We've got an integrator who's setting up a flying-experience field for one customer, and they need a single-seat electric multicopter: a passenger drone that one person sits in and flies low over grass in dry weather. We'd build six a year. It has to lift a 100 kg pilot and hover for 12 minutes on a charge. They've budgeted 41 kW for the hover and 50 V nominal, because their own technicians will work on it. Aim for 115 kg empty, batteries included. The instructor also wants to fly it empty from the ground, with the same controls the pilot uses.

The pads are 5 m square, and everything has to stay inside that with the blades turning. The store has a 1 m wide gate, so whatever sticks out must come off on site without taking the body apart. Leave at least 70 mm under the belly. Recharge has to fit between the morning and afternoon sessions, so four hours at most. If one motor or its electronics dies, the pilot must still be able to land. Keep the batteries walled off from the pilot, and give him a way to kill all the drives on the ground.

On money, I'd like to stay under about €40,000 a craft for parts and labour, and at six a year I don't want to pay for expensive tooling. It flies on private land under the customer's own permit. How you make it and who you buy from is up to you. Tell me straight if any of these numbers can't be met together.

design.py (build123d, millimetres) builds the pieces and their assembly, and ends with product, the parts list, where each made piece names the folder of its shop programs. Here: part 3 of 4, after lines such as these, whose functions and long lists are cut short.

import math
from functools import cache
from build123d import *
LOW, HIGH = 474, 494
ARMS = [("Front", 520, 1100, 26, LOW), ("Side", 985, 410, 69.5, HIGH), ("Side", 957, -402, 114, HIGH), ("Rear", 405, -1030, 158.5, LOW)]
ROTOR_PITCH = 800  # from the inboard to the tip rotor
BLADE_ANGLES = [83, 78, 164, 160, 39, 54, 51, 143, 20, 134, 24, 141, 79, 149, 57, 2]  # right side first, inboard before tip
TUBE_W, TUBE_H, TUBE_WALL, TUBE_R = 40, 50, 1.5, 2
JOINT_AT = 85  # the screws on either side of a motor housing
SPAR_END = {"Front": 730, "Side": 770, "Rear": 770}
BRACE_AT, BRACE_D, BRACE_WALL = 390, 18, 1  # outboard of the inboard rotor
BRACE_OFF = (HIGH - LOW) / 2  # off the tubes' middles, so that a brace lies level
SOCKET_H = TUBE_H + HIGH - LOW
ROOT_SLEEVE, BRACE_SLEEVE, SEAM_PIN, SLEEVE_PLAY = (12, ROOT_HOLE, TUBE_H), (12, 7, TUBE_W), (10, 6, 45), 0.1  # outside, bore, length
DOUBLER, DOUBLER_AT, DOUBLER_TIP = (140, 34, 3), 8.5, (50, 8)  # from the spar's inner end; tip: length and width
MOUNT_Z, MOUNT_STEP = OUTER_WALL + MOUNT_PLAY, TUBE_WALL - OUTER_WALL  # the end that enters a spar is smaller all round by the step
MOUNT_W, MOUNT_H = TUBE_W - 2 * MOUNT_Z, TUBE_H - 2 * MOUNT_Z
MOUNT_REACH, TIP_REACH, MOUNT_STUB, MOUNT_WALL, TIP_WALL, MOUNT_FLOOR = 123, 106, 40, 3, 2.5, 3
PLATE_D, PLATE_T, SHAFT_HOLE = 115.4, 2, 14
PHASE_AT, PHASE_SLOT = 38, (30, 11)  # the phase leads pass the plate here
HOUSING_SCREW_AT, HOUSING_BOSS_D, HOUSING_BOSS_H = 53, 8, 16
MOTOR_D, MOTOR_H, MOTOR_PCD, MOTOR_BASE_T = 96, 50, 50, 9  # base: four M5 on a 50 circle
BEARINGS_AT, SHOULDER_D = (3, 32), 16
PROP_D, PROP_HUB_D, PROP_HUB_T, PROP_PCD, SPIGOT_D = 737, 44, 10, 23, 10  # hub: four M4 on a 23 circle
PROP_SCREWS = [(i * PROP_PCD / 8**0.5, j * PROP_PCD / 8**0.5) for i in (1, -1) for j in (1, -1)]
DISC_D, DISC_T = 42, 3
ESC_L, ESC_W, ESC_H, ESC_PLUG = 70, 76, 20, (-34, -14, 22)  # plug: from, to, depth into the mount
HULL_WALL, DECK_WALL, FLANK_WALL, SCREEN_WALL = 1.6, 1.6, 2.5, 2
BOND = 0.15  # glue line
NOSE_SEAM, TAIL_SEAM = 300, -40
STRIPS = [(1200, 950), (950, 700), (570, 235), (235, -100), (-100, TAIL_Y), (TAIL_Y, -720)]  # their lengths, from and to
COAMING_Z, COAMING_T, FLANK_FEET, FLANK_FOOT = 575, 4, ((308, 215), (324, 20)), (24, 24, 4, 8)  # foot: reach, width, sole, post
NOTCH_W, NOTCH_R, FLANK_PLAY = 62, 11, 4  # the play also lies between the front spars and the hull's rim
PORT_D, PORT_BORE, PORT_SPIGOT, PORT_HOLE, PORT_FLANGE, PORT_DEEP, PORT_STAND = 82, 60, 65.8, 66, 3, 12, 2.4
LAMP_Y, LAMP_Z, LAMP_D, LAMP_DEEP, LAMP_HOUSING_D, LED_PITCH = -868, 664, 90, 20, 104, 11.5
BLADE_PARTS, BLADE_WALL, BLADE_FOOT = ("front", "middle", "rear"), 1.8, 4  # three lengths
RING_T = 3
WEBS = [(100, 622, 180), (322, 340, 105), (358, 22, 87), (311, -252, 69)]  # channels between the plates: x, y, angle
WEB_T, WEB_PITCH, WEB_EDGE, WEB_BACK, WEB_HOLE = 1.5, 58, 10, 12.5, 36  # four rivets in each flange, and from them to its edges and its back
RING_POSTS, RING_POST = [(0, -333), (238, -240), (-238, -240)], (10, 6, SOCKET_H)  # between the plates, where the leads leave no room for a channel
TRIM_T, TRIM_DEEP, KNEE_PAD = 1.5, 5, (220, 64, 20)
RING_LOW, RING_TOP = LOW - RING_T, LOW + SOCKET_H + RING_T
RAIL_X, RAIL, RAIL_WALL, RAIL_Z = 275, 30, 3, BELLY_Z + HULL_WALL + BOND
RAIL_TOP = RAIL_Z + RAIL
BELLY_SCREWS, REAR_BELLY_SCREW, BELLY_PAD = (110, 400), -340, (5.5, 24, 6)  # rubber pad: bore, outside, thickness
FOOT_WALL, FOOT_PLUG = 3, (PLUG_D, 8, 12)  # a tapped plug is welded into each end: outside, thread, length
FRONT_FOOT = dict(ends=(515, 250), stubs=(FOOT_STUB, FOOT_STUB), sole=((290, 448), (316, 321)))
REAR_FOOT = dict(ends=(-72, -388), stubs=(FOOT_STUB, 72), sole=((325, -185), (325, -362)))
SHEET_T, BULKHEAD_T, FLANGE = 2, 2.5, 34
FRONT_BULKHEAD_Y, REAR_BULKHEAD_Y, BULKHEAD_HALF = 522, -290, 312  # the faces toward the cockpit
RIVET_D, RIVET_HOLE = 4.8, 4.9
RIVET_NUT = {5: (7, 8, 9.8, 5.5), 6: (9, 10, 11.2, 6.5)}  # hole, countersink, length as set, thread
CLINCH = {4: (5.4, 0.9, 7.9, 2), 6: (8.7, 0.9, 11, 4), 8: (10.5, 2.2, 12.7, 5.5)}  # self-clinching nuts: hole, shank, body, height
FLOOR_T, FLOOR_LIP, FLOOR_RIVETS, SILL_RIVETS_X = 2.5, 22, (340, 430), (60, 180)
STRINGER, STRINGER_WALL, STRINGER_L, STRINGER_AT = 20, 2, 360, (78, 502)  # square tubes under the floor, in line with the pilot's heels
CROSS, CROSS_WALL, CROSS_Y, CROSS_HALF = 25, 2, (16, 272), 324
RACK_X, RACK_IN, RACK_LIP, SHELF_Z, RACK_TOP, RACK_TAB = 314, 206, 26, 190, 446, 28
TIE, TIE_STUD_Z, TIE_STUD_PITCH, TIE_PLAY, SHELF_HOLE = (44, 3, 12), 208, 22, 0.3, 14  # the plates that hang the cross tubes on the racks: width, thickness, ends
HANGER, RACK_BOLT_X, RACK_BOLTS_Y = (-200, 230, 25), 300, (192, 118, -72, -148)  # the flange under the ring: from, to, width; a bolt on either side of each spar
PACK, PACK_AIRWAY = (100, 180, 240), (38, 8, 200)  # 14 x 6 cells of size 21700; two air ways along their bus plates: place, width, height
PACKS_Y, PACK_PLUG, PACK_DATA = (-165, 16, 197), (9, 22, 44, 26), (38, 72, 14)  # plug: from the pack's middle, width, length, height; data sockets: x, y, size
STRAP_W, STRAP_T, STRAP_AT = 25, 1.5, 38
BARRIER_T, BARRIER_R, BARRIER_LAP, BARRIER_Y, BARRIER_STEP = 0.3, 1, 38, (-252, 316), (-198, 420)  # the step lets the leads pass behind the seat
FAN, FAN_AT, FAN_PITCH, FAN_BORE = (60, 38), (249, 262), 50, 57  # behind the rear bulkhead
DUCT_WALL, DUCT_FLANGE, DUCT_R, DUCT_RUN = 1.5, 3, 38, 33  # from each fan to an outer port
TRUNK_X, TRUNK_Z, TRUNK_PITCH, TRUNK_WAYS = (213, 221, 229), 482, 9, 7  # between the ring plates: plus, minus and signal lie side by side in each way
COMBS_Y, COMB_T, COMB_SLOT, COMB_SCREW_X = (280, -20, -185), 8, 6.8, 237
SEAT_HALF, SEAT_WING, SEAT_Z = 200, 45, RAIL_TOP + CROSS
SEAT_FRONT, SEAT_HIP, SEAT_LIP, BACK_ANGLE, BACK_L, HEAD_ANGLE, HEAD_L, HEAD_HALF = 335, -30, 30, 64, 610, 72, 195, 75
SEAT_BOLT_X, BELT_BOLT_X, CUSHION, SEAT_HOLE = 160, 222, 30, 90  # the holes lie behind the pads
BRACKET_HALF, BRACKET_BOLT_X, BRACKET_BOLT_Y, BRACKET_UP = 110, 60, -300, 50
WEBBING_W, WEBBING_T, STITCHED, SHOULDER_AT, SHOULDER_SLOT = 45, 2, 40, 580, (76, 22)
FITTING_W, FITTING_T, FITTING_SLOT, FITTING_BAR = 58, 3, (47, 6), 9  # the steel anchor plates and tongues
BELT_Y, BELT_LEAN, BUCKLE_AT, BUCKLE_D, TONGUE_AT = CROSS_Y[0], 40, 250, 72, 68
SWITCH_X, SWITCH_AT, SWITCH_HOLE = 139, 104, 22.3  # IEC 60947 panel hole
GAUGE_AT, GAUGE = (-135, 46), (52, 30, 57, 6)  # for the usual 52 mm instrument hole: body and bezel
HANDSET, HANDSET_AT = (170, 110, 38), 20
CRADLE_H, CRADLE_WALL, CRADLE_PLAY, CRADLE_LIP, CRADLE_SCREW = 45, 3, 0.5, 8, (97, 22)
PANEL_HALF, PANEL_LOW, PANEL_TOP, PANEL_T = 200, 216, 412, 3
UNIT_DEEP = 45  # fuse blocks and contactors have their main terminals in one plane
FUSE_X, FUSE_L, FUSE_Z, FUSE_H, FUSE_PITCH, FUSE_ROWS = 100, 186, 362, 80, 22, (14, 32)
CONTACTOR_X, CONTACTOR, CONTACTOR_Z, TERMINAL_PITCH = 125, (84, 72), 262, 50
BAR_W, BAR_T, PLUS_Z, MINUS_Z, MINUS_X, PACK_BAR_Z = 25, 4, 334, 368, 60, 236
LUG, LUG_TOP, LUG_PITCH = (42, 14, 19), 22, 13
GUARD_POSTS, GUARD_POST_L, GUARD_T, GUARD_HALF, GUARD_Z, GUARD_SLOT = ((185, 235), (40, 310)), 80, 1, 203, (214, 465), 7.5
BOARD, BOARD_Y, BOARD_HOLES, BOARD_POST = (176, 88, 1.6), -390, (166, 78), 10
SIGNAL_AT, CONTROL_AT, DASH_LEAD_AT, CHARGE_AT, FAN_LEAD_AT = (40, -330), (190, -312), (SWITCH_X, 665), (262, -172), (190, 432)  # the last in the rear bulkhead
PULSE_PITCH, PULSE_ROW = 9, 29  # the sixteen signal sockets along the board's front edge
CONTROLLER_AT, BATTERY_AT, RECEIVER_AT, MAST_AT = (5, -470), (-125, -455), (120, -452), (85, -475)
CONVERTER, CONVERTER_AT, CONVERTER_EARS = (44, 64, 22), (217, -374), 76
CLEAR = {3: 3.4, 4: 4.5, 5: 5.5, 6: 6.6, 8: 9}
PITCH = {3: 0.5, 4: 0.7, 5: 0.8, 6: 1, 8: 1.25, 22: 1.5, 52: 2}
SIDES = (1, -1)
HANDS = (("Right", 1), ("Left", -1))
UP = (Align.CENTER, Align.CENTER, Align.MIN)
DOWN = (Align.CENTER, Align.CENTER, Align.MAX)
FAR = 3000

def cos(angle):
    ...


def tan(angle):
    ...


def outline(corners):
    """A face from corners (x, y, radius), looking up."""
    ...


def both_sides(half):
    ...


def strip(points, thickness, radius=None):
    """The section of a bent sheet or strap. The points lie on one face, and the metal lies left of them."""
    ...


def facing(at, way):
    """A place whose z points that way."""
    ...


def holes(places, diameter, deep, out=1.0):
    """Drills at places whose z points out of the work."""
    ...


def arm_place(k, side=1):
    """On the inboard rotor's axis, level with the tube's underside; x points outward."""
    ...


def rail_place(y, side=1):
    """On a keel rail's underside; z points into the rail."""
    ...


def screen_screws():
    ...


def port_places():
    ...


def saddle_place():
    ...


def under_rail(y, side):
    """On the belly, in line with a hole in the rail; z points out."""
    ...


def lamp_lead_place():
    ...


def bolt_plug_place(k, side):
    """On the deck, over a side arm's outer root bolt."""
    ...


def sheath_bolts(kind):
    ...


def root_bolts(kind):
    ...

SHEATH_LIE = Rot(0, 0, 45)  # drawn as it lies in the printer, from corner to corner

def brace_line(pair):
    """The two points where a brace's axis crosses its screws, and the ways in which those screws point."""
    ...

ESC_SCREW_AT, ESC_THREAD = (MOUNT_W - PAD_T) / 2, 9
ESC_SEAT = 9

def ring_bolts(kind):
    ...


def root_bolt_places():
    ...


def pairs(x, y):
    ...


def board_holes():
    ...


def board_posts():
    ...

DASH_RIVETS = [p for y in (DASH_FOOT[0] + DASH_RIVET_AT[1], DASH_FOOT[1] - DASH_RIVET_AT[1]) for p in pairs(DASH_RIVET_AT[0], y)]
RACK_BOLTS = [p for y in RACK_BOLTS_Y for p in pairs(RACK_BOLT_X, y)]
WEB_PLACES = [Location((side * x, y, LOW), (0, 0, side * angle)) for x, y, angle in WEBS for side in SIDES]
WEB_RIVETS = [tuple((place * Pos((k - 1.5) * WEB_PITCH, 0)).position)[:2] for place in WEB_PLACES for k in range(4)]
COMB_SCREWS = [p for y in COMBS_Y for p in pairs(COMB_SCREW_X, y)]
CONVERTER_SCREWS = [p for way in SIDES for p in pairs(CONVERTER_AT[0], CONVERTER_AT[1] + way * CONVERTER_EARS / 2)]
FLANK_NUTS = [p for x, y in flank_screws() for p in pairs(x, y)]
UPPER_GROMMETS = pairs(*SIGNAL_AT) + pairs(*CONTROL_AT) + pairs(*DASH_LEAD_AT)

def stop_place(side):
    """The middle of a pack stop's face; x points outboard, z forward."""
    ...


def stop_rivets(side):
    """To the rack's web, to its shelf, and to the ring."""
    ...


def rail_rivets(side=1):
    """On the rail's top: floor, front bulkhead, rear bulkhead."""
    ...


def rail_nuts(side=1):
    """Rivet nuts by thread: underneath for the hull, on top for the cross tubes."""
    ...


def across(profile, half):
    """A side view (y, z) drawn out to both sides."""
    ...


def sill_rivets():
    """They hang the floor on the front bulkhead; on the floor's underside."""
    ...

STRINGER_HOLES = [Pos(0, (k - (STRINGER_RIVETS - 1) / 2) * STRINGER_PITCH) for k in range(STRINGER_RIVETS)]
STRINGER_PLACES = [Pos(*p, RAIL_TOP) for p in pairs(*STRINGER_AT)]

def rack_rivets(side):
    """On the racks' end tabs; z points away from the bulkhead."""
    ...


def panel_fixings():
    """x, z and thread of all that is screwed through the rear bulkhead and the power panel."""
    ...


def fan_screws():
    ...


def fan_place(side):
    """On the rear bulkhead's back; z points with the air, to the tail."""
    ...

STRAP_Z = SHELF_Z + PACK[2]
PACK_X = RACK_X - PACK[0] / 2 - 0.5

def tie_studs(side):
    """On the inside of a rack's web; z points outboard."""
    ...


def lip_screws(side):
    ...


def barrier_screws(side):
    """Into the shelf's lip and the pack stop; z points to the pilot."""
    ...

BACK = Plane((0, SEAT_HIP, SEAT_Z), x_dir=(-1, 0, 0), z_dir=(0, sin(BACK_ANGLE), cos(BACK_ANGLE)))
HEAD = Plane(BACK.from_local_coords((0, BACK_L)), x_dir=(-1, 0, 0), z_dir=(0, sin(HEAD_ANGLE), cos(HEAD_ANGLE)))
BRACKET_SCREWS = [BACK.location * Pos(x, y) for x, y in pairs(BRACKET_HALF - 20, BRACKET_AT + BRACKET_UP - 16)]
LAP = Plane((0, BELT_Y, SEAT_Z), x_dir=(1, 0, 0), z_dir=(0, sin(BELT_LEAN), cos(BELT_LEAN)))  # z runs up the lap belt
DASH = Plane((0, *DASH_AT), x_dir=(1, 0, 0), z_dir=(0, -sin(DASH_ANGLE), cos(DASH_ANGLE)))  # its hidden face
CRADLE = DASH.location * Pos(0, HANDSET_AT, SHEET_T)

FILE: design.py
def make_switch_head(key):
    """A key switch or a stop button; the panel's face is z = 0."""
    with BuildPart() as head:
        Cylinder(15, 10, align=UP)
        Cylinder(11, 14, align=DOWN)
        if key:
            Box(2, 8, 24, align=UP)
            with BuildSketch(Plane.YZ):
                with Locations((0, 32)):
                    RectangleRounded(24, 20, 7)
            extrude(amount=1, both=True)
        else:
            Cylinder(9, 21, align=UP)
            with Locations((0, 0, 20)):
                Cylinder(15, 19, align=UP)
            fillet(head.edges().sort_by(Axis.Z)[-1], 9)
            Cylinder(21, 3, align=UP)
            with BuildSketch():
                Circle(21)  # shroud, so that a knee can't press it
                Circle(19, mode=Mode.SUBTRACT)
            extrude(amount=40)
    return head.part

@cache
def make_switch_block():
    """Ring nut and contact blocks behind the panel."""
    with BuildPart() as block:
        with Locations((0, 0, -SHEET_T)):
            Cylinder(14.5, 14, align=DOWN)
            Cylinder(11, 13, align=DOWN, mode=Mode.SUBTRACT)
        with Locations((0, 0, -16)):
            Box(29.5, 38, 31, align=DOWN)
    return block.part


# ================================================================ Electrics
# On the power panel x runs to the left, y up, z toward the seat.
PANEL = Plane((0, REAR_BULKHEAD_Y + PANEL_T, 0), x_dir=(-1, 0, 0), z_dir=(0, 1, 0))
TERMINAL_Z, PLUS_X, PLUS_LUG_X = CONTACTOR_Z + 15, CONTACTOR_X - TERMINAL_PITCH / 2, CONTACTOR_X + TERMINAL_PITCH / 2


def make_power_panel():
    with BuildPart() as panel:
        with BuildSketch():
            with Locations((0, (PANEL_LOW + PANEL_TOP) / 2)):
                RectangleRounded(2 * PANEL_HALF, PANEL_TOP - PANEL_LOW, 6)
            for x, z, size in panel_fixings():
                with Locations((x, z)):
                    Circle(CLEAR[size] / 2, mode=Mode.SUBTRACT)
        extrude(amount=-PANEL_T)
    return panel.part


def fuse_way(way):
    return FUSE_X + (way - 3.5) * FUSE_PITCH


def make_guard():
    """Roof, front and floor round all that is live; the motor leads come down through slots in the roof, which also space them."""
    back, front, (low, high) = REAR_BULKHEAD_Y + 1, PANEL.origin.Y + GUARD_POST_L, GUARD_Z
    with BuildPart() as guard:
        add(across(strip([(back, high), (front, high), (front, low), (back, low)], GUARD_T, 4), GUARD_HALF))
        with BuildSketch(Plane.XY.offset(high)):
            with Locations(*[p for way in range(8) for p in pairs(fuse_way(way), back)]):
                SlotOverall(2 * (PANEL_T + FUSE_ROWS[1] + 3), GUARD_SLOT, rotation=90)
            with Locations(*pairs(GUARD_HALF, back)):
                RectangleRounded(24, 2 * (PANEL_T + FUSE_ROWS[1]), 3)  # for the control leads
        extrude(amount=GUARD_T, mode=Mode.SUBTRACT)
        add(holes([facing((side * x, front, z), (0, 1, 0)) for x, z in GUARD_POSTS for side in SIDES], CLEAR[4], 1, 5), mode=Mode.SUBTRACT)
    return guard.part


FUSE_FEEDS = [(PLUS_X - FUSE_X, PLUS_Z - FUSE_Z), *pairs(MINUS_X - FUSE_X, MINUS_Z - FUSE_Z)]
CONTACTOR_POLES = pairs(TERMINAL_PITCH / 2, TERMINAL_Z - CONTACTOR_Z)
FUSE_FEET, CONTACTOR_FEET, INSERT_DEEP = pairs(75, 0), pairs(30, -20), 14


def thread(male, diameter, start, end):
    return {"male": male, "d": diameter, "pitch": PITCH[diameter], "from": start, "to": end}


def tapped(points, z, diameter, deep):
    """Threads in a bought unit, from its face at z."""
    return [thread(False, diameter, (x, y, z), (x, y, z + deep)) for x, y in points]


@cache
def make_fuse_block():
    """Eight fused plus ways, eight minus ways and a small way for a fan, which leave at the top."""
    with BuildPart() as block:
        Box(FUSE_L, FUSE_H, UNIT_DEEP - 4, align=UP)
        with Locations((0, 28, UNIT_DEEP - 4)):
            with GridLocations(FUSE_PITCH, 0, 8, 1):
                Box(12, 18, 8)  # fuses
        with Locations(*FUSE_FEEDS):
            Cylinder(9, UNIT_DEEP, align=UP)
        add(holes([Pos(*p, UNIT_DEEP) for p in FUSE_FEEDS], 8, INSERT_DEEP) + holes([Pos(*p) * Rot(180, 0, 0) for p in FUSE_FEET], 5, INSERT_DEEP), mode=Mode.SUBTRACT)
    return block.part


@cache
def make_contactor():
    with BuildPart() as contactor:
        Box(*CONTACTOR, UNIT_DEEP - 4, align=UP)
        fillet(contactor.edges().filter_by(Axis.Z), 8)
        with Locations(*CONTACTOR_POLES):
            Cylinder(10, UNIT_DEEP, align=UP)
        add(holes([Pos(*p, UNIT_DEEP) for p in CONTACTOR_POLES], 8, INSERT_DEEP) + holes([Pos(*p) * Rot(180, 0, 0) for p in CONTACTOR_FEET], 5, INSERT_DEEP), mode=Mode.SUBTRACT)
    return contactor.part


def make_bus_bar(x, top, low):
    """A straight bar, or a U with its ends at the top. The pack bar makes one bank of both sides, ahead of the contactors;
    the plus bar joins both contactors to both fuse blocks; the minus bar joins the blocks' returns."""
    half = BAR_W / 2
    corners = [(x + half, low - half, 4), (x + half, top + half, 4)] + [(x - half, top + half, 4), (x - half, low + half, 4)] * (top > low)
    with BuildPart() as bar:
        with BuildSketch():
            add(both_sides(corners))
            with Locations(*pairs(x, top), *pairs(x, low) * (low == TERMINAL_Z)):
                Circle(CLEAR[8] / 2, mode=Mode.SUBTRACT)
        extrude(amount=BAR_T)
    return bar.part


PLUS_BAR, MINUS_BAR, PACK_BAR = (PLUS_X, PLUS_Z, TERMINAL_Z), (MINUS_X, MINUS_Z, MINUS_Z), (PLUS_LUG_X, TERMINAL_Z, PACK_BAR_Z)


@cache
def make_lug():
    """Takes three pack leads from above, and the charge lead from the side."""
    with BuildPart() as lug:
        Box(BAR_W, BAR_W, BAR_T, align=UP)
        with Locations((0, LUG_TOP - LUG[1] / 2)):
            Box(*LUG, align=UP)
        with Locations((0, 0)):
            Hole(CLEAR[8] / 2, 2 * BAR_T)
    return lug.part


@cache
def make_pack():
    x, width, length, height = PACK_PLUG
    with BuildPart() as pack:
        Box(*PACK, align=UP)
        fillet(pack.edges().filter_by(Axis.Z), 8)
        chamfer(pack.edges().group_by(Axis.Z)[0], 2)
        with Locations((x + width / 2, 0, PACK[2])):
            Box(width, length, height, align=UP)  # keyed main socket
        with Locations(*[(PACK_DATA[0], way * PACK_DATA[1], PACK[2]) for way in SIDES]):
            Box(*[PACK_DATA[2]] * 3, align=UP)  # data in and out
        with Locations(*[(way * PACK_AIRWAY[0], 0, PACK[2] / 2) for way in SIDES]):
            Box(PACK_AIRWAY[1], FAR, PACK_AIRWAY[2], mode=Mode.SUBTRACT)
    return pack.part


@cache
def make_pack_strap():
    """Round the pack, through the rack's slot and under its shelf."""
    flank = PACK_X - PACK[0] / 2
    inner = [(RACK_X + SHEET_T, STRAP_Z), (RACK_X + SHEET_T, SHELF_Z - SHEET_T), (RACK_IN + 12, SHELF_Z - RACK_LIP), (RACK_IN, SHELF_Z - RACK_LIP), (RACK_IN, SHELF_Z),
             (flank, SHELF_Z + 8), (flank, STRAP_Z)]
    with BuildPart() as strap:
        with BuildSketch(Plane.XZ):
            add(outline([(x, z, 0) for x, z in inner]))
            offset(amount=STRAP_T)
            add(outline([(x, z, 0) for x, z in inner]), mode=Mode.SUBTRACT)
        extrude(amount=STRAP_W / 2, both=True)
        with Locations((RACK_X - 26, 0, STRAP_Z + STRAP_T)):
            Box(36, STRAP_W + 6, 4, align=UP)  # cam buckle
    return strap.part


def make_signal_board():
    with BuildPart() as board:
        with BuildSketch():
            Rectangle(*BOARD[:2])
            with Locations(*board_holes()):
                Circle(1.6, mode=Mode.SUBTRACT)
        extrude(amount=BOARD[2])
    return board.part


CONTROLLER, BATTERY, RECEIVER, MAST, CHARGE_DEEP = (94, 56, 30), (48, 80, 36), (44, 28, 14), (60, 170), 24


def make_unit(length, width, height):
    """A cased unit on its foam mounting pad."""
    with BuildPart() as unit:
        Box(length - 6, width - 6, 3, align=UP)
        with Locations((0, 0, 3)):
            Box(length, width, height - 3, align=UP)
        fillet(unit.edges().filter_by(Axis.Z), 3)
        chamfer(unit.edges().group_by(Axis.Z)[-1], 1.5)
    return unit.part


@cache
def make_converter():
    _, width, height = CONVERTER
    with BuildPart() as converter:
        Box(*CONVERTER, align=UP)
        fillet(converter.edges().filter_by(Axis.Z), 3)
        with BuildSketch():
            SlotCenterToCenter(CONVERTER_EARS, 12, rotation=90)
            with GridLocations(0, CONVERTER_EARS, 1, 2):
                Circle(CLEAR[4] / 2, mode=Mode.SUBTRACT)
        extrude(amount=SHEET_T)
        with Locations((0, 0, height)):
            with GridLocations(6, 0, 6, 1):
                Box(3, width, 8, mode=Mode.SUBTRACT)  # fins
    return converter.part


def make_mast():
    """Satellite receiver and compass, high above the heavy leads."""
    with BuildPart() as mast:
        Cylinder(16, 5, align=UP)
        Cylinder(3, MAST[1], align=UP)
        with Locations((0, 0, MAST[1])):
            Cylinder(MAST[0] / 2, 15, align=UP)
        fillet(mast.edges().sort_by(Axis.Z)[-1], 7)
    return mast.part


def make_lamp():
    """Thirty-seven red diodes that stand out of the face; the face is z = 0."""
    with BuildPart() as lamp:
        Cylinder(LAMP_D / 2, LAMP_DEEP, align=DOWN)
        cells = [(LED_PITCH * (i + j / 2), LED_PITCH * j * cos(30)) for i in range(-3, 4) for j in range(-3, 4) if abs(i + j) <= 3]
        with Locations(*cells):
            Cone(4.5, 2, 2.5, align=UP)
    return lamp.part


@cache
def make_charge_socket():
    """Under its cap; the panel's face is z = 0."""
    with BuildPart() as socket:
        Cylinder(14.5, 4, align=UP)
        Cylinder(13, 18, align=UP)
        fillet(socket.edges().sort_by(Axis.Z)[-1], 2)
        Cylinder(11, CHARGE_DEEP, align=DOWN)
    return socket.part


@cache
def make_grommet(sizes, sheet):
    """The sheet lies between z = 0 and its thickness; without a bore it blanks a hole."""
    hole, bore, flange, thickness = sizes
    with BuildPart() as grommet:
        with Locations((0, 0, -thickness), (0, 0, sheet)):
            Cylinder(flange / 2, thickness, align=UP)
        Cylinder(hole / 2, sheet, align=UP)
        if bore:
            Hole(bore / 2)
    return grommet.part


def make_saddle():
    """Holds the lamp's lead."""
    with BuildPart() as saddle:
        Box(22, 14, 10, align=UP)
        Hole(2)
    return saddle.part


# ================================================================ Standard parts
BUTTON = {3: (5.7, 1.65, 2), 4: (7.6, 2.2, 2.5), 5: (9.5, 2.75, 3), 6: (10.5, 3.3, 4), 8: (14, 4.4, 5)}  # ISO 7380: head, height, key
CAP = {3: (5.5, 3, 2.5), 4: (7, 4, 3), 5: (8.5, 5, 4), 8: (13, 8, 6)}  # ISO 4762
NUT = {4: (7, 3.2, 5), 6: (10, 5.2, 7), 8: (13, 6.8, 9.2)}  # ISO 10511: flats, hexagon, height


@cache
def make_screw(standard, size, length):
    head, height, key = (BUTTON if standard == "ISO7380" else CAP)[size]
    with BuildPart() as screw:
        with BuildSketch(Plane.XZ):
            with BuildLine():
                Polyline((0.35 * head, height), (0, height), (0, -length), (0.4 * size, -length), (size / 2, 0.1 * size - length), (size / 2, 0), (head / 2, 0), (head / 2, 0.15 * height))
                if standard == "ISO7380":
                    RadiusArc((head / 2, 0.15 * height), (0.35 * head, height), -head)
                else:
                    Polyline((head / 2, 0.15 * height), (head / 2, 0.9 * height), (0.35 * head, height))
            make_face()
        revolve(axis=Axis.Z)
        with BuildSketch(Plane.XY.offset(height)):
            RegularPolygon(key / 2, 6, major_radius=False)
        extrude(amount=-0.55 * height, mode=Mode.SUBTRACT)
    return screw.part


@cache
def make_tapping_screw():
    with BuildPart() as screw:
        Cylinder(2.75, 2.4, align=UP)
        fillet(screw.edges().sort_by(Axis.Z)[-1], 1)
        Cylinder(1.45, 10.7, align=DOWN)
        with Locations((0, 0, -13)):
            Cone(0.3, 1.45, 2.3, align=UP)
    return screw.part


@cache
def make_nut(size):
    flats, hexagon, height = NUT[size]
    with BuildPart() as nut:
        with BuildSketch():
            RegularPolygon(flats / 2, 6, major_radius=False)
        extrude(amount=hexagon)
        Cylinder(0.47 * flats, height, align=UP)
        Hole(size / 2)
    return nut.part


@cache
def make_clinch_nut(size):
    """Its body stands on the sheet, with the shank pressed into the hole."""
    hole, shank, body, height = CLINCH[size]
    with BuildPart() as nut:
        Cylinder(body / 2, height, align=UP)
        Cylinder(hole / 2, shank, align=DOWN)
        Hole(size / 2)
    return nut.part


@cache
def make_stud(size, length):
    """Pressed into a sheet, with its head flush."""
    with BuildPart() as stud:
        Cylinder(size / 2, length, align=UP)
        chamfer(stud.edges().sort_by(Axis.Z)[-1], size / 10)
    return stud.part


@cache
def make_washer(bore, outside, thickness):
    with BuildPart() as washer:
        Cylinder(outside / 2, thickness, align=UP)
        Hole(bore / 2)
    return washer.part


@cache
def make_standoff(size, flats, length):
    with BuildPart() as standoff:
        with BuildSketch():
            RegularPolygon(flats / 2, 6, major_radius=False)
            Circle(size / 2, mode=Mode.SUBTRACT)
        extrude(amount=length)
    return standoff.part


@cache
def make_rivet(grip):
    """A blind rivet, as set."""
    with BuildPart() as rivet:
        Cone(5.05, 2.5, 2, align=UP)
        Cylinder(RIVET_D / 2, grip, align=DOWN)
        with Locations((0, 0, -grip - RIVET_D)):
            Cone(2.4, 3.5, RIVET_D, align=UP)  # swollen by the mandrel
    return rivet.part


@cache
def make_rivet_nut(size):
    """As set in a rail's wall, flush with it."""
    hole, sink, length, threaded = RIVET_NUT[size]
    with BuildPart() as nut:
        Cylinder(hole / 2, length, align=DOWN)
        Cone(hole / 2, sink / 2, (sink - hole) / 2, align=DOWN)
        with Locations((0, 0, -RAIL_WALL)):
            Cylinder(0.67 * hole, 1.5, align=DOWN)  # the folded neck
        Hole(size / 2)
        Cylinder(size / 2 + 0.3, length - threaded, align=DOWN, mode=Mode.SUBTRACT)
    return nut.part


# ================================================================ Assembly
AT, JOINS, ROTORS = {}, [], []  # the places of each piece's copies; the joins; each rotor's axis, sense, stator and turning copies
SPARS = {}
OVER = Rot(180, 0, 0)
UPWARD, DOWNWARD = (0, 0, 1), (0, 0, -1)
WASHER_T, CUSHION_WASHER_T = 1.6, 1.5


def copy(name, place):
    AT.setdefault(name, []).append(place)
    return f"{name}-{len(AT[name])}"


def rounded(vector):
    return [round(v, 4) + 0 for v in Vector(vector)]


class Bench:
    """The steps in which the craft, or one of its groups, goes together."""

    def __init__(self, name=None):
        self.name, self.steps = name, []

    def step(self, names, way=UPWARD, travel=60, **words):
        self.steps.append({"put": names} | (words or {"from": rounded(way), "travel": travel}))
        return names

    def put(self, name, *places, way=None, travel=60, **words):
        """Each copy comes in along its own z, unless a way is given."""
        names, ways = [copy(name, place) for place in places or [Location()]], {}
        for each, place in zip(names, places or [Location()]):
            ways.setdefault(tuple(rounded(way or Plane(place).z_dir)), []).append(each)
        for way, together in ways.items():
            self.step(together, way, travel, **words)
        return names

    def take(self, group, way=UPWARD, travel=60, **words):
        self.steps.append({"group": group.name, "steps": group.steps})
        self.step([f"@{group.name}"], way, travel, **words)


def join(how, firsts, seconds):
    JOINS.extend([a, b, how] for a in firsts for b in seconds)


def raised(places, by):
    return [place * Pos(0, 0, by) for place in places]


def behind(places, stack):
    """On the far side of a stack, looking away from it."""
    return [place * Pos(0, 0, -stack) * OVER for place in places]


def level(points, z):
    return [Pos(x, y, z) for x, y in points]


def rivet(bench, places, grip, onto):
    """Blind rivets, by the thickness of their stack."""
    join("stake", bench.put(f"Rivet for {grip:g} mm", *places), [onto])


def clinch(bench, size, places, onto):
    """Captive nuts, so that their screws are driven from one side."""
    join("press", bench.put(f"Clinch nut M{size}", *places, travel=15), onto)


def power_unit():
    """The rear bulkhead, with fuses, contactors and bus bars under their guard, and the packs' fans behind it."""
    bench, on = Bench("power panel"), lambda x, z, out=0: PANEL.location * Pos(x, z, out)
    clinch(bench, 6, behind(level(ring_bolts("Rear"), RING_LOW), BULKHEAD_T), bench.put("Rear bulkhead"))
    bench.put("Grommet", *[facing((x, REAR_BULKHEAD_Y, z), (0, -1, 0)) for x, z in pairs(*FAN_LEAD_AT)])
    for hand, side in HANDS:
        screws = [fan_place(side) * Pos(*p) for p in fan_screws()]
        bench.put("Pack fan", fan_place(side))
        bench.put(f"{hand} duct", way=(0, -1, 0))
        for screw in screws:  # the nuts slide in under the duct's bend
            bench.put("Lock nut M4", screw * Pos(0, 0, FAN[1] + DUCT_FLANGE), way=(screw.position - fan_place(side).position).normalized(), travel=60)
        bench.put("Cap screw M4x50", *behind(screws, BULKHEAD_T))
    bench.put("Power panel", PANEL.location)
    bench.put("Fuse block", *[on(x, z) for x, z in pairs(FUSE_X, FUSE_Z)])
    bench.put("Contactor", *[on(x, z) for x, z in pairs(CONTACTOR_X, CONTACTOR_Z)])
    posts = [on(x, z) for x, z, size in panel_fixings() if size == 4]
    bench.put("Guard post", *posts)
    bench.put("Button screw M5x16", *behind([on(x, z) for x, z, size in panel_fixings() if size == 5], PANEL_T + BULKHEAD_T))
    bench.put("Button screw M4x16", *behind(posts, PANEL_T + BULKHEAD_T))
    bench.put("Plus bar", on(0, 0, UNIT_DEEP))
    bench.put("Minus bar", on(0, 0, UNIT_DEEP))
    bench.put("Pack bar", on(0, 0, UNIT_DEEP))
    lugs = [on(*p, UNIT_DEEP + BAR_T) for p in pairs(PLUS_LUG_X, TERMINAL_Z) + pairs(MINUS_X, MINUS_Z)]
    bench.put("Lug", *lugs)
    bench.put("Button screw M8x16", *[on(*p, UNIT_DEEP + BAR_T) for p in pairs(PLUS_X, PLUS_Z) + pairs(PLUS_X, TERMINAL_Z)])
    bench.put("Button screw M8x20", *raised(lugs, BAR_T))
    bench.put("Guard", way=PANEL.z_dir, travel=100)
    bench.put("Button screw M4x12", *raised(posts, GUARD_POST_L + GUARD_T))
    return bench


def cross_member(y):
    """A cross tube with its studs for the seat; the rear one also anchors the lap belt."""
    member = Bench(f"cross member at {y}")
    member.put("Cross tube", Pos(0, y, RAIL_TOP + CROSS / 2))
    member.put("Cross sleeve", *level(pairs(RAIL_X, y), RAIL_TOP + CROSS_WALL))
    member.put("Seat insert", *level(pairs(SEAT_BOLT_X, y), RAIL_TOP + CROSS_WALL))
    member.put("Button screw M6x35", *behind(level(pairs(SEAT_BOLT_X, y), RAIL_TOP), 0))
    if y == BELT_Y:
        member.put("Belt insert", *level(pairs(BELT_BOLT_X, y), RAIL_TOP + CROSS_WALL))
        member.put("Button screw M8x40", *behind(level(pairs(BELT_BOLT_X, y), RAIL_TOP), 0))
        for hand, side in HANDS:
            member.put(f"{hand} lap anchor", Pos(side * BELT_BOLT_X, y, SEAT_Z) * Rot(0, 0, side * 90))
        eyes = level(pairs(BELT_BOLT_X, y), SEAT_Z + FITTING_T)
        member.put("Washer M8", *eyes)
        member.put("Lock nut M8", *raised(eyes, WASHER_T))
    return member


def rack_unit(hand, side):
    """A rack with its captive nuts, the ties for the cross tubes, and the pack stop."""
    bench, stop = Bench(f"{hand} rack".lower()), Bench(f"{hand} pack stop".lower())
    rack = bench.put(f"{hand} rack")
    clinch(bench, 6, behind(level([(side * RACK_BOLT_X, y) for y in RACK_BOLTS_Y], RING_LOW), SHEET_T), rack)
    clinch(bench, 4, behind(lip_screws(side), SHEET_T), rack)
    join("press", bench.put("Clinch stud M6x15", *tie_studs(side), way=(-side, 0, 0), travel=30), rack)
    join("glue", bench.put("Pack lining", Pos(side * (RACK_X - BARRIER_T / 2), 0), way=(-side, 0, 0), travel=30), rack)
    bench.put("Cross tie", *[Plane((side * (RACK_X + SHEET_T), y, RAIL_TOP + CROSS / 2), x_dir=(0, side, 0), z_dir=(side, 0, 0)).location for y in CROSS_Y])
    bench.put("Lock nut M6", *raised(tie_studs(side), SHEET_T + TIE[1]))
    tray = stop.put("Pack stop", stop_place(side))
    clinch(stop, 4, behind(barrier_screws(side)[-2:], WEB_T), tray)
    bench.take(stop, (-side, 0, 0), 120)
    rivet(bench, raised(sum(stop_rivets(side)[:2], []), SHEET_T), SHEET_T + WEB_T, *tray)
    return bench


def floor_unit():
    """The floor, with its stringers riveted on."""
    bench = Bench("floor")
    bench.put("Floor")
    for place, stringer in zip(STRINGER_PLACES, bench.put("Floor stringer", *STRINGER_PLACES, way=DOWNWARD)):
        rivet(bench, raised([place * at for at in STRINGER_HOLES], FLOOR_T), FLOOR_T + STRINGER_WALL, stringer)
    return bench


def lay_frame(craft):
    """Joining strips, rails, bulkheads and racks, inside the hull, and the feet under it."""
    hull = craft.put("Lower hull")
    for hand, side in HANDS:
        for n in range(1, len(STRIPS) + 1):
            join("glue", craft.put(f"{hand} joining strip {n}", way=(-side, 0, 0), travel=30), hull)
    craft.put("Belly pad", *[rail_place(REAR_BELLY_SCREW, side) * Pos(0, 0, -BELLY_PAD[2]) for side in SIDES], travel=500, way=UPWARD)
    rails = []
    for hand, side in HANDS:
        keel = Bench(f"{hand} keel".lower())
        rails += keel.put("Keel rail", Pos(side * RAIL_X, 0))
        for size, places in rail_nuts(side).items():
            join("stake", keel.put(f"Rivet nut M{size}", *places), rails[-1:])
        craft.take(keel, travel=600)
    for name, ys in (("Button screw M5x16", BELLY_SCREWS), ("Button screw M5x25", [REAR_BELLY_SCREW])):
        places = [under_rail(y, side) for y in ys for side in SIDES]
        craft.put("Belly washer", *places)
        craft.put(name, *raised(places, CUSHION_WASHER_T))
    for end, foot in (("front", FRONT_FOOT), ("rear", REAR_FOOT)):
        for hand, side in HANDS:
            seats, bench = [rail_place(y, side) for y in foot["ends"]], Bench(f"{hand} {end} foot".lower())
            # TIG-welded all round in the groove and dressed flush; the foot is then aged, tapped and painted.
            join("weld", bench.put(f"{hand} {end} foot"), bench.put("Foot plug", *raised(seats, -FOOT_PLUG[2])))
            craft.take(bench, -Plane(seats[0]).z_dir, 100)
            craft.put("Button screw M8x16", *raised(seats, RAIL_WALL))
    craft.take(floor_unit(), travel=600)
    craft.take(power_unit(), travel=600)
    sides = Bench("racks")
    bulkhead = sides.put("Front bulkhead")
    clinch(sides, 6, behind(level(ring_bolts("Front"), RING_LOW), BULKHEAD_T), bulkhead)
    join("glue", sides.put("Leg edge trim", Plane.XZ.offset(-FRONT_BULKHEAD_Y - BULKHEAD_T).location), bulkhead)
    for (hand, side), rail in zip(HANDS, rails):
        floor, _, rear = rail_rivets(side)
        rivet(craft, raised(floor, FLOOR_T), FLOOR_T + RAIL_WALL, rail)
        rivet(craft, raised(rear, BULKHEAD_T), BULKHEAD_T + RAIL_WALL, rail)
        sides.take(rack_unit(hand, side), (side, 0, 0), 150)
        rivet(sides, rack_rivets(side)[:3], SHEET_T + BULKHEAD_T, *bulkhead)
        for y in CROSS_Y * (side > 0):
            sides.take(cross_member(y), (-side, 0, 0), 150)
    craft.take(sides, travel=600)
    craft.put("Button screw M6x40", *level([p for y in CROSS_Y for p in pairs(RAIL_X, y)], SEAT_Z), travel=100)
    for side, rail in zip(SIDES, rails):
        rivet(craft, raised(rail_rivets(side)[1], FLOOR_T + BULKHEAD_T), BULKHEAD_T + FLOOR_T + RAIL_WALL, rail)
        rivet(craft, rack_rivets(side)[3:], SHEET_T + BULKHEAD_T, "Rear bulkhead-1")
        collar = Plane((side * FAN_AT[0], REAR_BULKHEAD_Y + BOND, SHELF_Z + PACK[2] / 2), x_dir=(side, 0, 0), z_dir=(0, 1, 0))
        join("glue", craft.put("Air collar", collar.location, path=[[0, 6, 0], [0, 0, 400]]), ["Rear bulkhead-1"])
    rivet(craft, raised(sill_rivets(), FLOOR_T + BULKHEAD_T), FLOOR_T + BULKHEAD_T, "Floor-1")
    return hull


def ring_plate(name, z, grommets):
    """A ring plate with its edge trim and grommets."""
    bench = Bench(f"{name} ring".lower())
    plate = bench.put(f"{name} ring plate", Pos(0, 0, z))
    join("glue", bench.put(f"{name} edge trim", Pos(0, 0, z)), plate)
    bench.put("Grommet", *level(grommets, z))
    return bench, plate


def ring_top():
    """The upper ring plate, with the dash, the charge sockets, the flight electronics and the shoulder straps' anchors."""
    bench, plate = ring_plate("Upper", RING_TOP - RING_T, UPPER_GROMMETS)
    join("stake", bench.put("Rivet nut M5", *level(FLANK_NUTS, RING_TOP)), plate)
    sockets = level(pairs(*CHARGE_AT), RING_TOP)
    bench.put("Charge socket", *sockets)
    bench.put("Charge socket nut", *behind(sockets, RING_T))
    posts = level(board_posts(), RING_TOP)
    bench.put("Board post", *posts)
    bench.put("Button screw M3x6", *behind(posts, RING_T))
    bench.put("Signal board", Pos(0, BOARD_Y, RING_TOP + BOARD_POST))
    bench.put("Button screw M3x6", *raised(posts, BOARD_POST + BOARD[2]))
    for name, at in (("Flight controller", CONTROLLER_AT), ("Control battery", BATTERY_AT), ("Receiver", RECEIVER_AT), ("Satellite mast", MAST_AT)):
        join("glue", bench.put(name, Pos(*at, RING_TOP)), plate)  # on foam tape
    ears = level(CONVERTER_SCREWS, RING_TOP + SHEET_T)
    bench.put("Converter", *level(pairs(*CONVERTER_AT), RING_TOP))
    bench.put("Button screw M4x12", *ears)
    bench.put("Lock nut M4", *behind(ears, SHEET_T + RING_T))
    dash, ears = Bench("dash"), [CRADLE * Pos(*p) for p in pairs(*CRADLE_SCREW)]
    dash.put("Dash")
    for name, back, at, behind_by in (("Key switch", "contacts", (-SWITCH_X, SWITCH_AT), 0), ("Stop button", "contacts", (SWITCH_X, SWITCH_AT), 0), ("Battery gauge", "nut", GAUGE_AT, SHEET_T + GAUGE[3])):
        place = DASH.location * Pos(*at, SHEET_T)
        dash.put(name, place)
        dash.put(f"{name} {back}", place * Pos(0, 0, -behind_by), way=-DASH.z_dir)
    dash.put("Handset cradle", CRADLE)
    dash.put("Button screw M4x12", *raised(ears, CRADLE_WALL))
    dash.put("Lock nut M4", *behind(ears, SHEET_T), travel=15)
    bench.take(dash)
    rivet(bench, level(DASH_RIVETS, RING_TOP + SHEET_T), SHEET_T + RING_T, *plate)
    bracket = Bench("seat bracket")
    clinch(bracket, 6, behind(BRACKET_SCREWS, SHEET_T), bracket.put("Seat bracket"))
    bench.take(bracket)
    eyes = level(pairs(BRACKET_BOLT_X, BRACKET_BOLT_Y), RING_TOP + SHEET_T + FITTING_T)
    bench.put("Shoulder anchor", *raised(eyes, -FITTING_T))
    bench.put("Washer M8", *eyes, travel=30)
    bench.put("Button screw M8x20", *raised(eyes, WASHER_T), travel=30)
    bench.put("Lock nut M8", *behind(eyes, FITTING_T + SHEET_T + RING_T))
    return bench


def lay_ring(craft):
    """The eight spars, in their sockets between the ring plates. All nuts are captive: with its two bolts drawn from above, an arm pulls out of the closed body."""
    bolts = level([tuple(place.position)[:2] for place in root_bolt_places()], RING_TOP)
    lower, plate = ring_plate("Lower", RING_LOW, pairs(*CHARGE_AT))
    clinch(lower, 8, behind(bolts, RING_TOP - RING_LOW), plate)
    join("glue", lower.put("Rear edge trim", Pos(0, 0, RING_LOW)), plate)
    webs = lower.put("Ring web", *WEB_PLACES)
    for n, web in enumerate(webs):
        rivet(lower, behind(level(WEB_RIVETS[4 * n:4 * n + 4], LOW), RING_T), RING_T + WEB_T, web)
    lower.put("Ring post", *level(RING_POSTS, LOW))
    lower.put("Button screw M6x10", *behind(level(RING_POSTS, LOW), RING_T))
    join("glue", lower.put("Cable comb", *[Pos(0, y) * Rot(0, 0, 90 - 90 * side) for y in COMBS_Y for side in SIDES]), plate)
    craft.take(lower, travel=300)
    craft.put("Button screw M6x10", *level(ring_bolts("Front") + ring_bolts("Rear") + RACK_BOLTS, LOW))
    for n, side in enumerate(SIDES, 1):
        rivet(craft, raised(stop_rivets(side)[2], RING_T), RING_T + WEB_T, f"Pack stop-{n}")
    for hand, side in HANDS:
        for k, (kind, *_, z) in enumerate(ARMS):
            arm, spar, inside = arm_place(k, side), Bench(f"{hand} spar {k + 1}".lower()), TUBE_WALL + BOND
            tube = spar.put(f"{kind} spar", arm * Pos(0, 0, TUBE_H / 2))
            SPARS[hand, k] = tube[0]
            doublers = [arm * Pos(-SPAR_END[kind], 0, low) for low in (inside, TUBE_H - inside - DOUBLER[2])]
            join("glue", spar.put("Spar doubler", *doublers, way=-Plane(arm).x_dir, travel=160), tube)
            join("glue", spar.put("Crush sleeve", *[arm * Pos(x, 0) for x in root_bolts(kind)]), tube)
            join("glue", spar.put("Spar bush", arm * Pos(-SPAR_END[kind], 0, TUBE_H / 2) * Rot(0, -90, 0) * Rot(0, 0, 90)), tube)
            if z == HIGH:
                craft.put("Root socket", arm * Pos(-SPAR_END[kind], 0, LOW - HIGH), travel=250)
            craft.take(spar, Plane(arm).x_dir, 450)
            if z == LOW:
                craft.put("Root socket", arm * Pos(-SPAR_END[kind], 0, SOCKET_H) * OVER, way=UPWARD, travel=250)
    craft.take(ring_top(), travel=450)
    craft.put("Washer M8", *bolts)
    craft.put("Root bolt", *raised(bolts, WASHER_T), travel=150)
    for n, web in enumerate(webs):
        rivet(craft, level(WEB_RIVETS[4 * n:4 * n + 4], RING_TOP), RING_T + WEB_T, web)
    craft.put("Button screw M6x10", *level(RING_POSTS, RING_TOP))
    pad = Plane((0, WEBS[0][1] - WEB_BACK, LOW + (SOCKET_H - KNEE_PAD[1]) / 2), x_dir=(1, 0, 0), z_dir=(0, -1, 0))
    join("glue", craft.put("Knee pad", pad.location), webs[:2])

def lay_cockpit(craft):
    """All of this goes in, and comes out for service, through the cockpit of the finished body; with the seat out, fuses and avionics lie open."""
    for hand, side in HANDS:
        turn = Rot(0, 0, 90 - 90 * side)
        for y in PACKS_Y:
            slide = [[0, PACKS_Y[-1] - y, 0]] * (y != PACKS_Y[-1])
            pack = craft.put("Battery pack", Pos(side * PACK_X, y, SHELF_Z) * turn, path=slide + [[-side * 130, 0, 0], [0, 0, 750]])
            straps = craft.put("Pack strap", *[Pos(0, y + way * STRAP_AT) * turn for way in SIDES], in_place="threaded")
            join("tie", straps, pack + [f"{hand} rack-1"])  # drawn tight by their cam buckles
        craft.put(f"{hand} fire barrier", travel=700)
        craft.put("Button screw M4x8", *raised(barrier_screws(side), BARRIER_T), travel=30)
    craft.put("Comb screw", *level(COMB_SCREWS, RING_TOP + BARRIER_T), travel=30)
    bench = Bench("seat")
    seat = bench.put("Seat")
    join("glue", bench.put("Belt slot trim", *[BACK.location * Pos(*p) for p in pairs(BRACKET_BOLT_X, SHOULDER_AT)]), seat)
    craft.take(bench, path=[[0, 0, 15], [0, 90, 0], rounded(BACK.y_dir * 650), [0, 0, 250]])
    craft.put("Lock nut M6", *level([p for y in CROSS_Y for p in pairs(SEAT_BOLT_X, y)], SEAT_Z + SHEET_T))
    craft.put("Button screw M6x10", *raised(BRACKET_SCREWS, SHEET_T))
    for name, place in (("Seat pad", Pos(0, SEAT_HIP + 45, SEAT_Z)), ("Back pad", BACK.location * Pos(0, 60)), ("Head pad", HEAD.location * Pos(0, 30))):
        join("glue", craft.put(name, place * Pos(0, 0, SHEET_T)), seat)  # by hook-and-loop tape
    lay_harness(craft)


def lay_harness(craft):
    """Four straps, each from its steel anchor plate to an adjusting tongue in the rotary buckle."""
    bench, buckle, upward = Bench("buckle"), LAP.location * Pos(0, 0, BUCKLE_AT), Rot(0, 0, -90)
    bench.put("Buckle", buckle)
    places = [("Lap tongue", buckle * Rot(0, 0, angle)) for angle in (0, 180)] + [("Shoulder tongue", buckle * upward * turn) for turn in (Location(), Pos(0, 0, FITTING_T) * OVER)]
    tongues = [bench.put(name, place, way=Plane(place).x_dir)[0] for name, place in places]
    craft.take(bench, travel=700)
    straps = craft.put("Lap belt", LAP.location, LAP.location * Rot(0, 0, 180), in_place="threaded")
    straps += craft.put("Shoulder strap", *level(pairs(BRACKET_BOLT_X, 0), 0), in_place="threaded")
    for strap, tongue in zip(straps, tongues):
        join("clamp", [strap], [tongue])


def lay_skin(craft, hull):
    """Strips, fairings, blades and rings are bonded to the laminated skins with elastic polyurethane adhesive, on primed faces."""
    saddle = saddle_place()
    craft.put("Cable saddle", *behind([saddle], HULL_WALL + 0.3))
    craft.put("Screen washer", saddle)
    craft.put("Button screw M4x12", saddle * Pos(0, 0, CUSHION_WASHER_T))
    craft.put("Lamp grommet", lamp_lead_place() * Pos(0, 0, -HULL_WALL), travel=20)
    flanks = [craft.put(f"{hand} side fairing", path=[[0, 0, FLANK_PLAY - 1], rounded(Plane(arm_place(1, side)).x_dir * 750)])[0] for hand, side in HANDS]
    feet = level(FLANK_NUTS, RING_TOP + FLANK_FOOT[2])
    craft.put("Belly washer", *feet)
    craft.put("Button screw M5x16", *raised(feet, CUSHION_WASHER_T))
    tail = craft.put("Tail fairing", travel=500)
    craft.put("Bolt plug", *[bolt_plug_place(k, side) * Pos(0, 0, -DECK_WALL) for k in (1, 2) for side in SIDES], travel=20)
    nose, screws = Bench("nose"), screen_screws()
    deck = nose.put("Nose deck")
    nose.put("Windscreen", travel=300)
    nose.put("Screen washer", *screws)
    nose.put("Button screw M4x16", *raised(screws, CUSHION_WASHER_T))
    nose.put("Lock nut M4", *behind(screws, SCREEN_WALL + BOND + DECK_WALL + 0.05), travel=15)
    craft.take(nose, travel=400)
    join("glue", deck + tail + flanks, hull)
    join("glue", flanks, deck + tail)
    for (hand, _), flank in zip(HANDS, flanks):
        for n, (front, rear) in enumerate(STRIPS, 1):
            join("glue", [f"{hand} joining strip {n}-1"], deck * (front > NOSE_SEAM) + [flank] * (rear < NOSE_SEAM and front > TAIL_SEAM) + tail * (rear < TAIL_SEAM))
    housing = craft.put("Lamp housing", way=(0, -1, 0), travel=100)
    join("glue", housing, hull + tail + craft.put("Tail lamp", facing((0, LAMP_Y, LAMP_Z), (0, -1, 0))))
    join("glue", craft.put("Port ring", *raised(port_places(), PORT_STAND)), hull)
    for hand, side in HANDS:
        blades = [craft.put(f"{hand} {part} blade", way=(side, 0, 0), travel=150)[0] for part in BLADE_PARTS]
        join("glue", blades, hull)
        join("glue", blades[1:2], blades[::2])
        for k in range(len(ARMS)):
            arm = arm_place(k, side)
            join("glue", craft.put(f"{hand} root fairing {k + 1}", arm, way=Plane(arm).x_dir, travel=750), [SPARS[hand, k]])


def drive_unit(name, place, tip):
    """Motor and speed controller on their mount; gives the group, the mount and the motor's parts."""
    bench, plate = Bench(name), place * Pos(0, 0, MOUNT_Z)
    base = plate * Pos(0, 0, -PLATE_T)
    mount = bench.put("Tip mount" if tip else "Inboard mount", plate)
    bench.put("Motor plate", plate, way=DOWNWARD)
    motor = bench.step([copy(f"Motor {part}", base) for part in ("base", "stator", "bell")] + [copy("Motor bearing", p) for at in BEARINGS_AT for p in raised([base], -at)], DOWNWARD)
    bench.put("Cap screw M5x12", *[plate * Pos(x, 0, MOUNT_FLOOR) for x in (-MOTOR_PCD / 2, MOTOR_PCD / 2)])
    bench.put("Cap screw M5x10", *[plate * Pos(0, y) for y in (-MOTOR_PCD / 2, MOTOR_PCD / 2)])
    bench.put("Speed controller", plate * Pos(0, 0, MOUNT_H))
    bench.put("Cap screw M3x16", *[plate * Pos(0, y, MOUNT_H + ESC_SEAT) for y in (-ESC_SCREW_AT, ESC_SCREW_AT)])
    return bench, mount, motor


def on_flank(arm, x, way, half=TUBE_W / 2, z=TUBE_H / 2):
    return arm * Pos(x, way * half, z) * Rot(-90 * way, 0, 0)


def lay_arm(craft, k, hand, side):
    """The mounts are bonded into the tubes with epoxy, which carries the bending; the screws locate them and are the second hold."""
    kind, arm, units, tube = ARMS[k][0], arm_place(k, side), [], [SPARS[hand, k]]
    outward, seam, half = Plane(arm).x_dir, sheath_bolts(kind)[1], SEAM_PIN[2] / 2
    join("glue", craft.put(f"{kind} sheath", arm * SHEATH_LIE.inverse(), travel=100), tube)
    join("glue", craft.put("Seam pin", on_flank(arm, seam, 1, -half)), tube)
    craft.put("Button screw M6x10", *[on_flank(arm, seam, way, half) for way in SIDES], travel=30)
    for tip in (False, True):
        place = arm * Pos(tip * ROTOR_PITCH, 0)
        unit, mount, motor = drive_unit(f"{hand} {'tip' if tip else 'inboard'} drive {k + 1}".lower(), place, tip)
        craft.take(unit, outward, 120)
        join("glue", mount, tube)
        craft.put("Button screw M6x10", *[on_flank(place, -JOINT_AT, way) for way in SIDES], travel=30)
        if not tip:
            middle = arm * Pos(0, 0, TUBE_H / 2) * Rot(180 * (ARMS[k][4] == HIGH), 0, 0)
            tube = craft.put("Outer arm", middle, way=outward, travel=120)
            join("glue", mount + craft.put("Brace sleeve", on_flank(middle, BRACE_AT, 1, -TUBE_W / 2, BRACE_OFF)), tube)
            craft.put("Button screw M6x10", *[on_flank(arm, JOINT_AT, way) for way in SIDES], travel=30)
        craft.put("Tip housing" if tip else "Inboard housing", place, travel=130)
        craft.put("Housing screw", *behind([place * Pos(0, way * HOUSING_SCREW_AT, MOUNT_Z) for way in SIDES], PLATE_T), travel=80)
        units.append((place, motor))
    return units


def lay_brace(craft, pair, hand, side):
    a, b = (Vector(side * p.X, p.Y, p.Z) for p in brace_line(pair)[0])
    place, bench = Plane(a, x_dir=b - a, z_dir=(0, 0, side)).location, Bench(f"{hand} brace {pair + 1}".lower())
    brace = bench.put(("Front brace", "Rear brace")[pair], place)
    for k, end in ((2 * pair, place), (2 * pair + 1, place * Pos((b - a).length, 0) * Rot(0, 0, 180))):
        join("glue", bench.put(f"Brace plug {k + 1}", end, way=-Plane(end).x_dir), brace)
    craft.take(bench, travel=150)
    for k, way in ((2 * pair, side), (2 * pair + 1, -side)):
        seat = on_flank(arm_place(k, side), BRACE_AT, way, z=a.Z - ARMS[k][4])
        craft.put("Large washer M6", seat)  # it bears on the tube, round the sleeve
        craft.put("Button screw M6x50", seat * Pos(0, 0, WASHER_T), travel=70)


def lay_propeller(craft, place, motor, sense, angle):
    """The bell is turned with its propeller, so that their holes meet."""
    hub = Pos(place.position) * Pos(0, 0, MOUNT_Z - PLATE_T - MOTOR_H) * Rot(0, 0, angle)
    AT["Motor bell"][len(ROTORS)] = hub * Pos(0, 0, MOTOR_H)
    turning = craft.put("Anticlockwise propeller" if sense > 0 else "Clockwise propeller", hub, way=DOWNWARD)
    disc = behind([hub], PROP_HUB_T)[0]
    turning += craft.put("Clamp disc", disc)
    turning += craft.put("Cap screw M4x20", *[disc * Pos(*p, DISC_T) for p in PROP_SCREWS])
    ROTORS.append((hub.position, sense, motor[1], [motor[2], *turning]))


def lay_out():
    """Places every copy, in the order of assembly. Both rotors of an arm turn the same way, and its neighbours' the other.

    Each screw in a metal thread without a lock nut is set with medium threadlocker."""
    craft = Bench()
    hull = lay_frame(craft)
    lay_ring(craft)
    lay_skin(craft, hull)
    lay_cockpit(craft)
    units = [(*unit, side * (-1) ** k) for hand, side in HANDS for k in range(len(ARMS)) for unit in lay_arm(craft, k, hand, side)]
    for hand, side in HANDS:
        for pair in (0, 1):
            lay_brace(craft, pair, hand, side)
    for unit, angle in zip(units, BLADE_ANGLES):
        lay_propeller(craft, *unit, angle)
    handset = craft.put("Handset", CRADLE * Pos(0, HANDSET[1] / 2), path=[rounded(DASH.y_dir * (CRADLE_H + 2)), rounded(DASH.z_dir * 45), [0, -400, 0], [0, 0, 400]])
    join("rests", handset, ["Handset cradle-1", "Dash-1"])
    return craft.steps


# ================================================================ Cables
POWER_D, SIGNAL_D, PHASE_D, PACK_LEAD_D, CHARGE_D, CONTROL_D, DASH_LEAD_D = 6.5, 3, 5, 9.5, 5, 4, 5
POLES = ("red rubber", "black rubber")
SIGNAL_ACROSS = -288  # between the ring plates, behind the seat
# By arm, inboard before tip: the way of the fuse block and that of the combs, which the rear arms' leads don't pass. The lowest is the dash lead's.
FEEDS = [((6, 2), (7, 1)), ((0, 6), (2, 4)), ((1, 5), (5, 3)), ((3, 3.5), (4, 1.5))]
LANE_WIDE, LANE_NARROW, LANE_HIGH, LANE_LOW = 12, 4, 38, 16  # in a tube: past the sleeves, through the mounts, over and under the sheath's pin
BOARD_TOP, BUNDLE_PITCH = RING_TOP + BOARD_POST + BOARD[2], 3.4
PACK_LANES, PACK_PLANES, PACK_LEVEL, PACK_PITCH = (228, 240), (71, 59), STRAP_Z + 7, 10  # plus and minus: over the packs, and before the panel; each pack has a level of its own


def lead(d, finish, corners, side=1):
    """A cable along straights, bent at each corner to a little over three diameters."""
    corners = [Vector(side * p.X, p.Y, p.Z) for p in map(Vector, corners)]
    ways = [(b - a).normalized() for a, b in zip(corners, corners[1:])]
    through = [(corners[0], ways[0])]
    for at, u, v in zip(corners[1:], ways, ways[1:]):
        reach = max(3.3 * d * tan(u.get_angle(v) / 2), d)
        through += [(at - u * reach, u), (at + v * reach, v)]
    through.append((corners[-1], ways[-1]))
    return {"d": d, "finish": finish, "through": [["airframe", rounded(at), rounded(way)] for at, way in through]}


def along_arm(k, tip, root_lane, mount_lane, plug_lane):
    """From the speed controller's socket to the spar's inner end; a lane is y and z in the tube."""
    kind, stations = ARMS[k][0], [(tip * ROTOR_PITCH + ESC_PLUG[0] + 1, plug_lane)]
    if tip:
        rise = 450 if ARMS[k][4] == LOW else 170  # past the brace's screw on its free side
        stations += [(rise + 160, plug_lane), (rise, mount_lane)]
    stations += [(-MOUNT_REACH - 10, mount_lane if tip else plug_lane), (-MOUNT_REACH - 75, root_lane), (-SPAR_END[kind], root_lane)]
    return [(arm_place(k) * Pos(x, *lane)).position for x, lane in stations]


def into_trunk(k, points, x, y, z):
    """On from the spar's end into the lane at x, back to y, at the height z."""
    end, inward = points[-1], -Plane(arm_place(k)).x_dir
    if k == 0:
        return points[:-1] + [end + inward * 30, (x, 330, z), (x, y, z)]
    if k == 3:
        return points[:-1] + [end + inward * 16]
    return points[:-1] + [end + inward * ((x - end.X) / inward.X), (x, COMBS_Y[k] + 14, z), (x, y, z)]


def motor_cables(k, tip, side):
    way, trunk = FEEDS[k][tip]
    fuse_x, height, lane = fuse_way(way), TRUNK_Z + trunk * TRUNK_PITCH, LANE_LOW if tip else LANE_HIGH
    for finish, sign, x, row in zip(POLES, SIDES, TRUNK_X, FUSE_ROWS[::-1]):
        y = PANEL.origin.Y + row
        run = along_arm(k, tip, (sign * LANE_WIDE, lane), (sign * LANE_NARROW, LANE_LOW), (sign * LANE_NARROW, LANE_HIGH))
        slant = 25 * (x - fuse_x < 7 * POWER_D)  # where two square bends have no room
        yield lead(POWER_D, finish, into_trunk(k, run, x, y + slant, height) + [(fuse_x, y, height), (fuse_x, y, FUSE_Z + FUSE_H / 2)], side)
    socket, rank = ((2 * k + tip + 0.5) * PULSE_PITCH, BOARD_Y + PULSE_ROW), sorted(feed[1] for arm in FEEDS for feed in arm).index(trunk)
    x, y = SIGNAL_AT[0] + (rank % 3 - 1) * BUNDLE_PITCH, SIGNAL_AT[1] + (rank // 3 - 1) * BUNDLE_PITCH
    run = into_trunk(k, along_arm(k, tip, (-LANE_WIDE, 9 if tip else 43.2), (0, 21), (0, 44)), TRUNK_X[2], SIGNAL_ACROSS, height)
    yield lead(SIGNAL_D, "white rubber", run + [(x, SIGNAL_ACROSS, height), (x, y, height), (x, y, BOARD_TOP + 24), (*socket, BOARD_TOP + 24), (*socket, BOARD_TOP)], side)
    unit = arm_place(k, side) * Pos(tip * ROTOR_PITCH, PHASE_AT - 2.5, MOUNT_Z)
    for x in (-10, 0, 10):
        yield lead(PHASE_D, "black rubber", [(unit * Pos(x, 0, z)).position for z in (MOUNT_H - 6, -PLATE_T)])


def pack_cables(side):
    """Each pack's leads run nested on its own level, so that none crosses another or a bus bar."""
    panel, lug_y, lugs = PANEL.origin.Y, PANEL.origin.Y + UNIT_DEEP + BAR_T + LUG[2] / 2, ((PLUS_LUG_X, TERMINAL_Z), (MINUS_X, MINUS_Z))
    for k, y in enumerate(PACKS_Y):
        for finish, hole, lane, out, (lug_x, lug_z) in zip(POLES, (16, 4), PACK_LANES, PACK_PLANES, lugs):
            x, z = lug_x + (1 - k) * LUG_PITCH, PACK_LEVEL + k * PACK_PITCH
            start = min(z, PACK_LEVEL + PACK_PITCH)  # the plugs are low enough to slide under the root bolts
            rise = [(lane, y - PACK[1] / 2, z)] * (z > start)
            yield lead(PACK_LEAD_D, finish, [(PACK_X + PACK_PLUG[0], y + hole, start), (lane, y + hole, start), *rise, (lane, panel + out, z), (x, panel + out, z), (x, lug_y, lug_z + LUG_TOP)], side)
    for finish, way, (lug_x, lug_z) in zip(POLES, SIDES, lugs):
        x, y, z = CHARGE_AT[0] + 3 * way, panel + UNIT_DEEP - 3 * way, PACK_LEVEL + 15
        lug = (lug_x + LUG[0] / 2, lug_y, lug_z + LUG_TOP - LUG[1] / 2)
        yield lead(CHARGE_D, finish, [(x, CHARGE_AT[1], RING_TOP - CHARGE_DEEP), (x, CHARGE_AT[1], z), (x, y, z), (lug[0] + 26, y, z), (lug[0] + 26, *lug[1:]), lug], side)
    x, reach = PACK_X + PACK_DATA[0], PACK_DATA[1] + PACK_DATA[2] / 2
    for rear, front in zip(PACKS_Y, PACKS_Y[1:]):
        yield lead(CONTROL_D, "blue rubber", [(x, rear + reach, PACK_LEVEL), (x, front - reach, PACK_LEVEL)], side)
    (x, z), back = FAN_LEAD_AT, REAR_BULKHEAD_Y - 22
    to_fan = [(x, panel + 7, FUSE_Z + FUSE_H / 2), (x, panel + 7, z), (x, back, z), (FAN_AT[0], back, z - 80), (FAN_AT[0], back, FAN_AT[1] + FAN[0] / 2)]
    for finish, way in zip(POLES, SIDES):
        yield lead(SIGNAL_D, finish, [Vector(p) + Vector(2 * way, 0, 0) for p in to_fan], side)


def from_board(at, rise):
    return [(at[0], BOARD_Y + at[1], BOARD_TOP), (at[0], BOARD_Y + at[1], BOARD_TOP + rise)]


def behind_switch(x, out, along=0):
    return DASH.from_local_coords((x, SWITCH_AT + along, -45 - out))
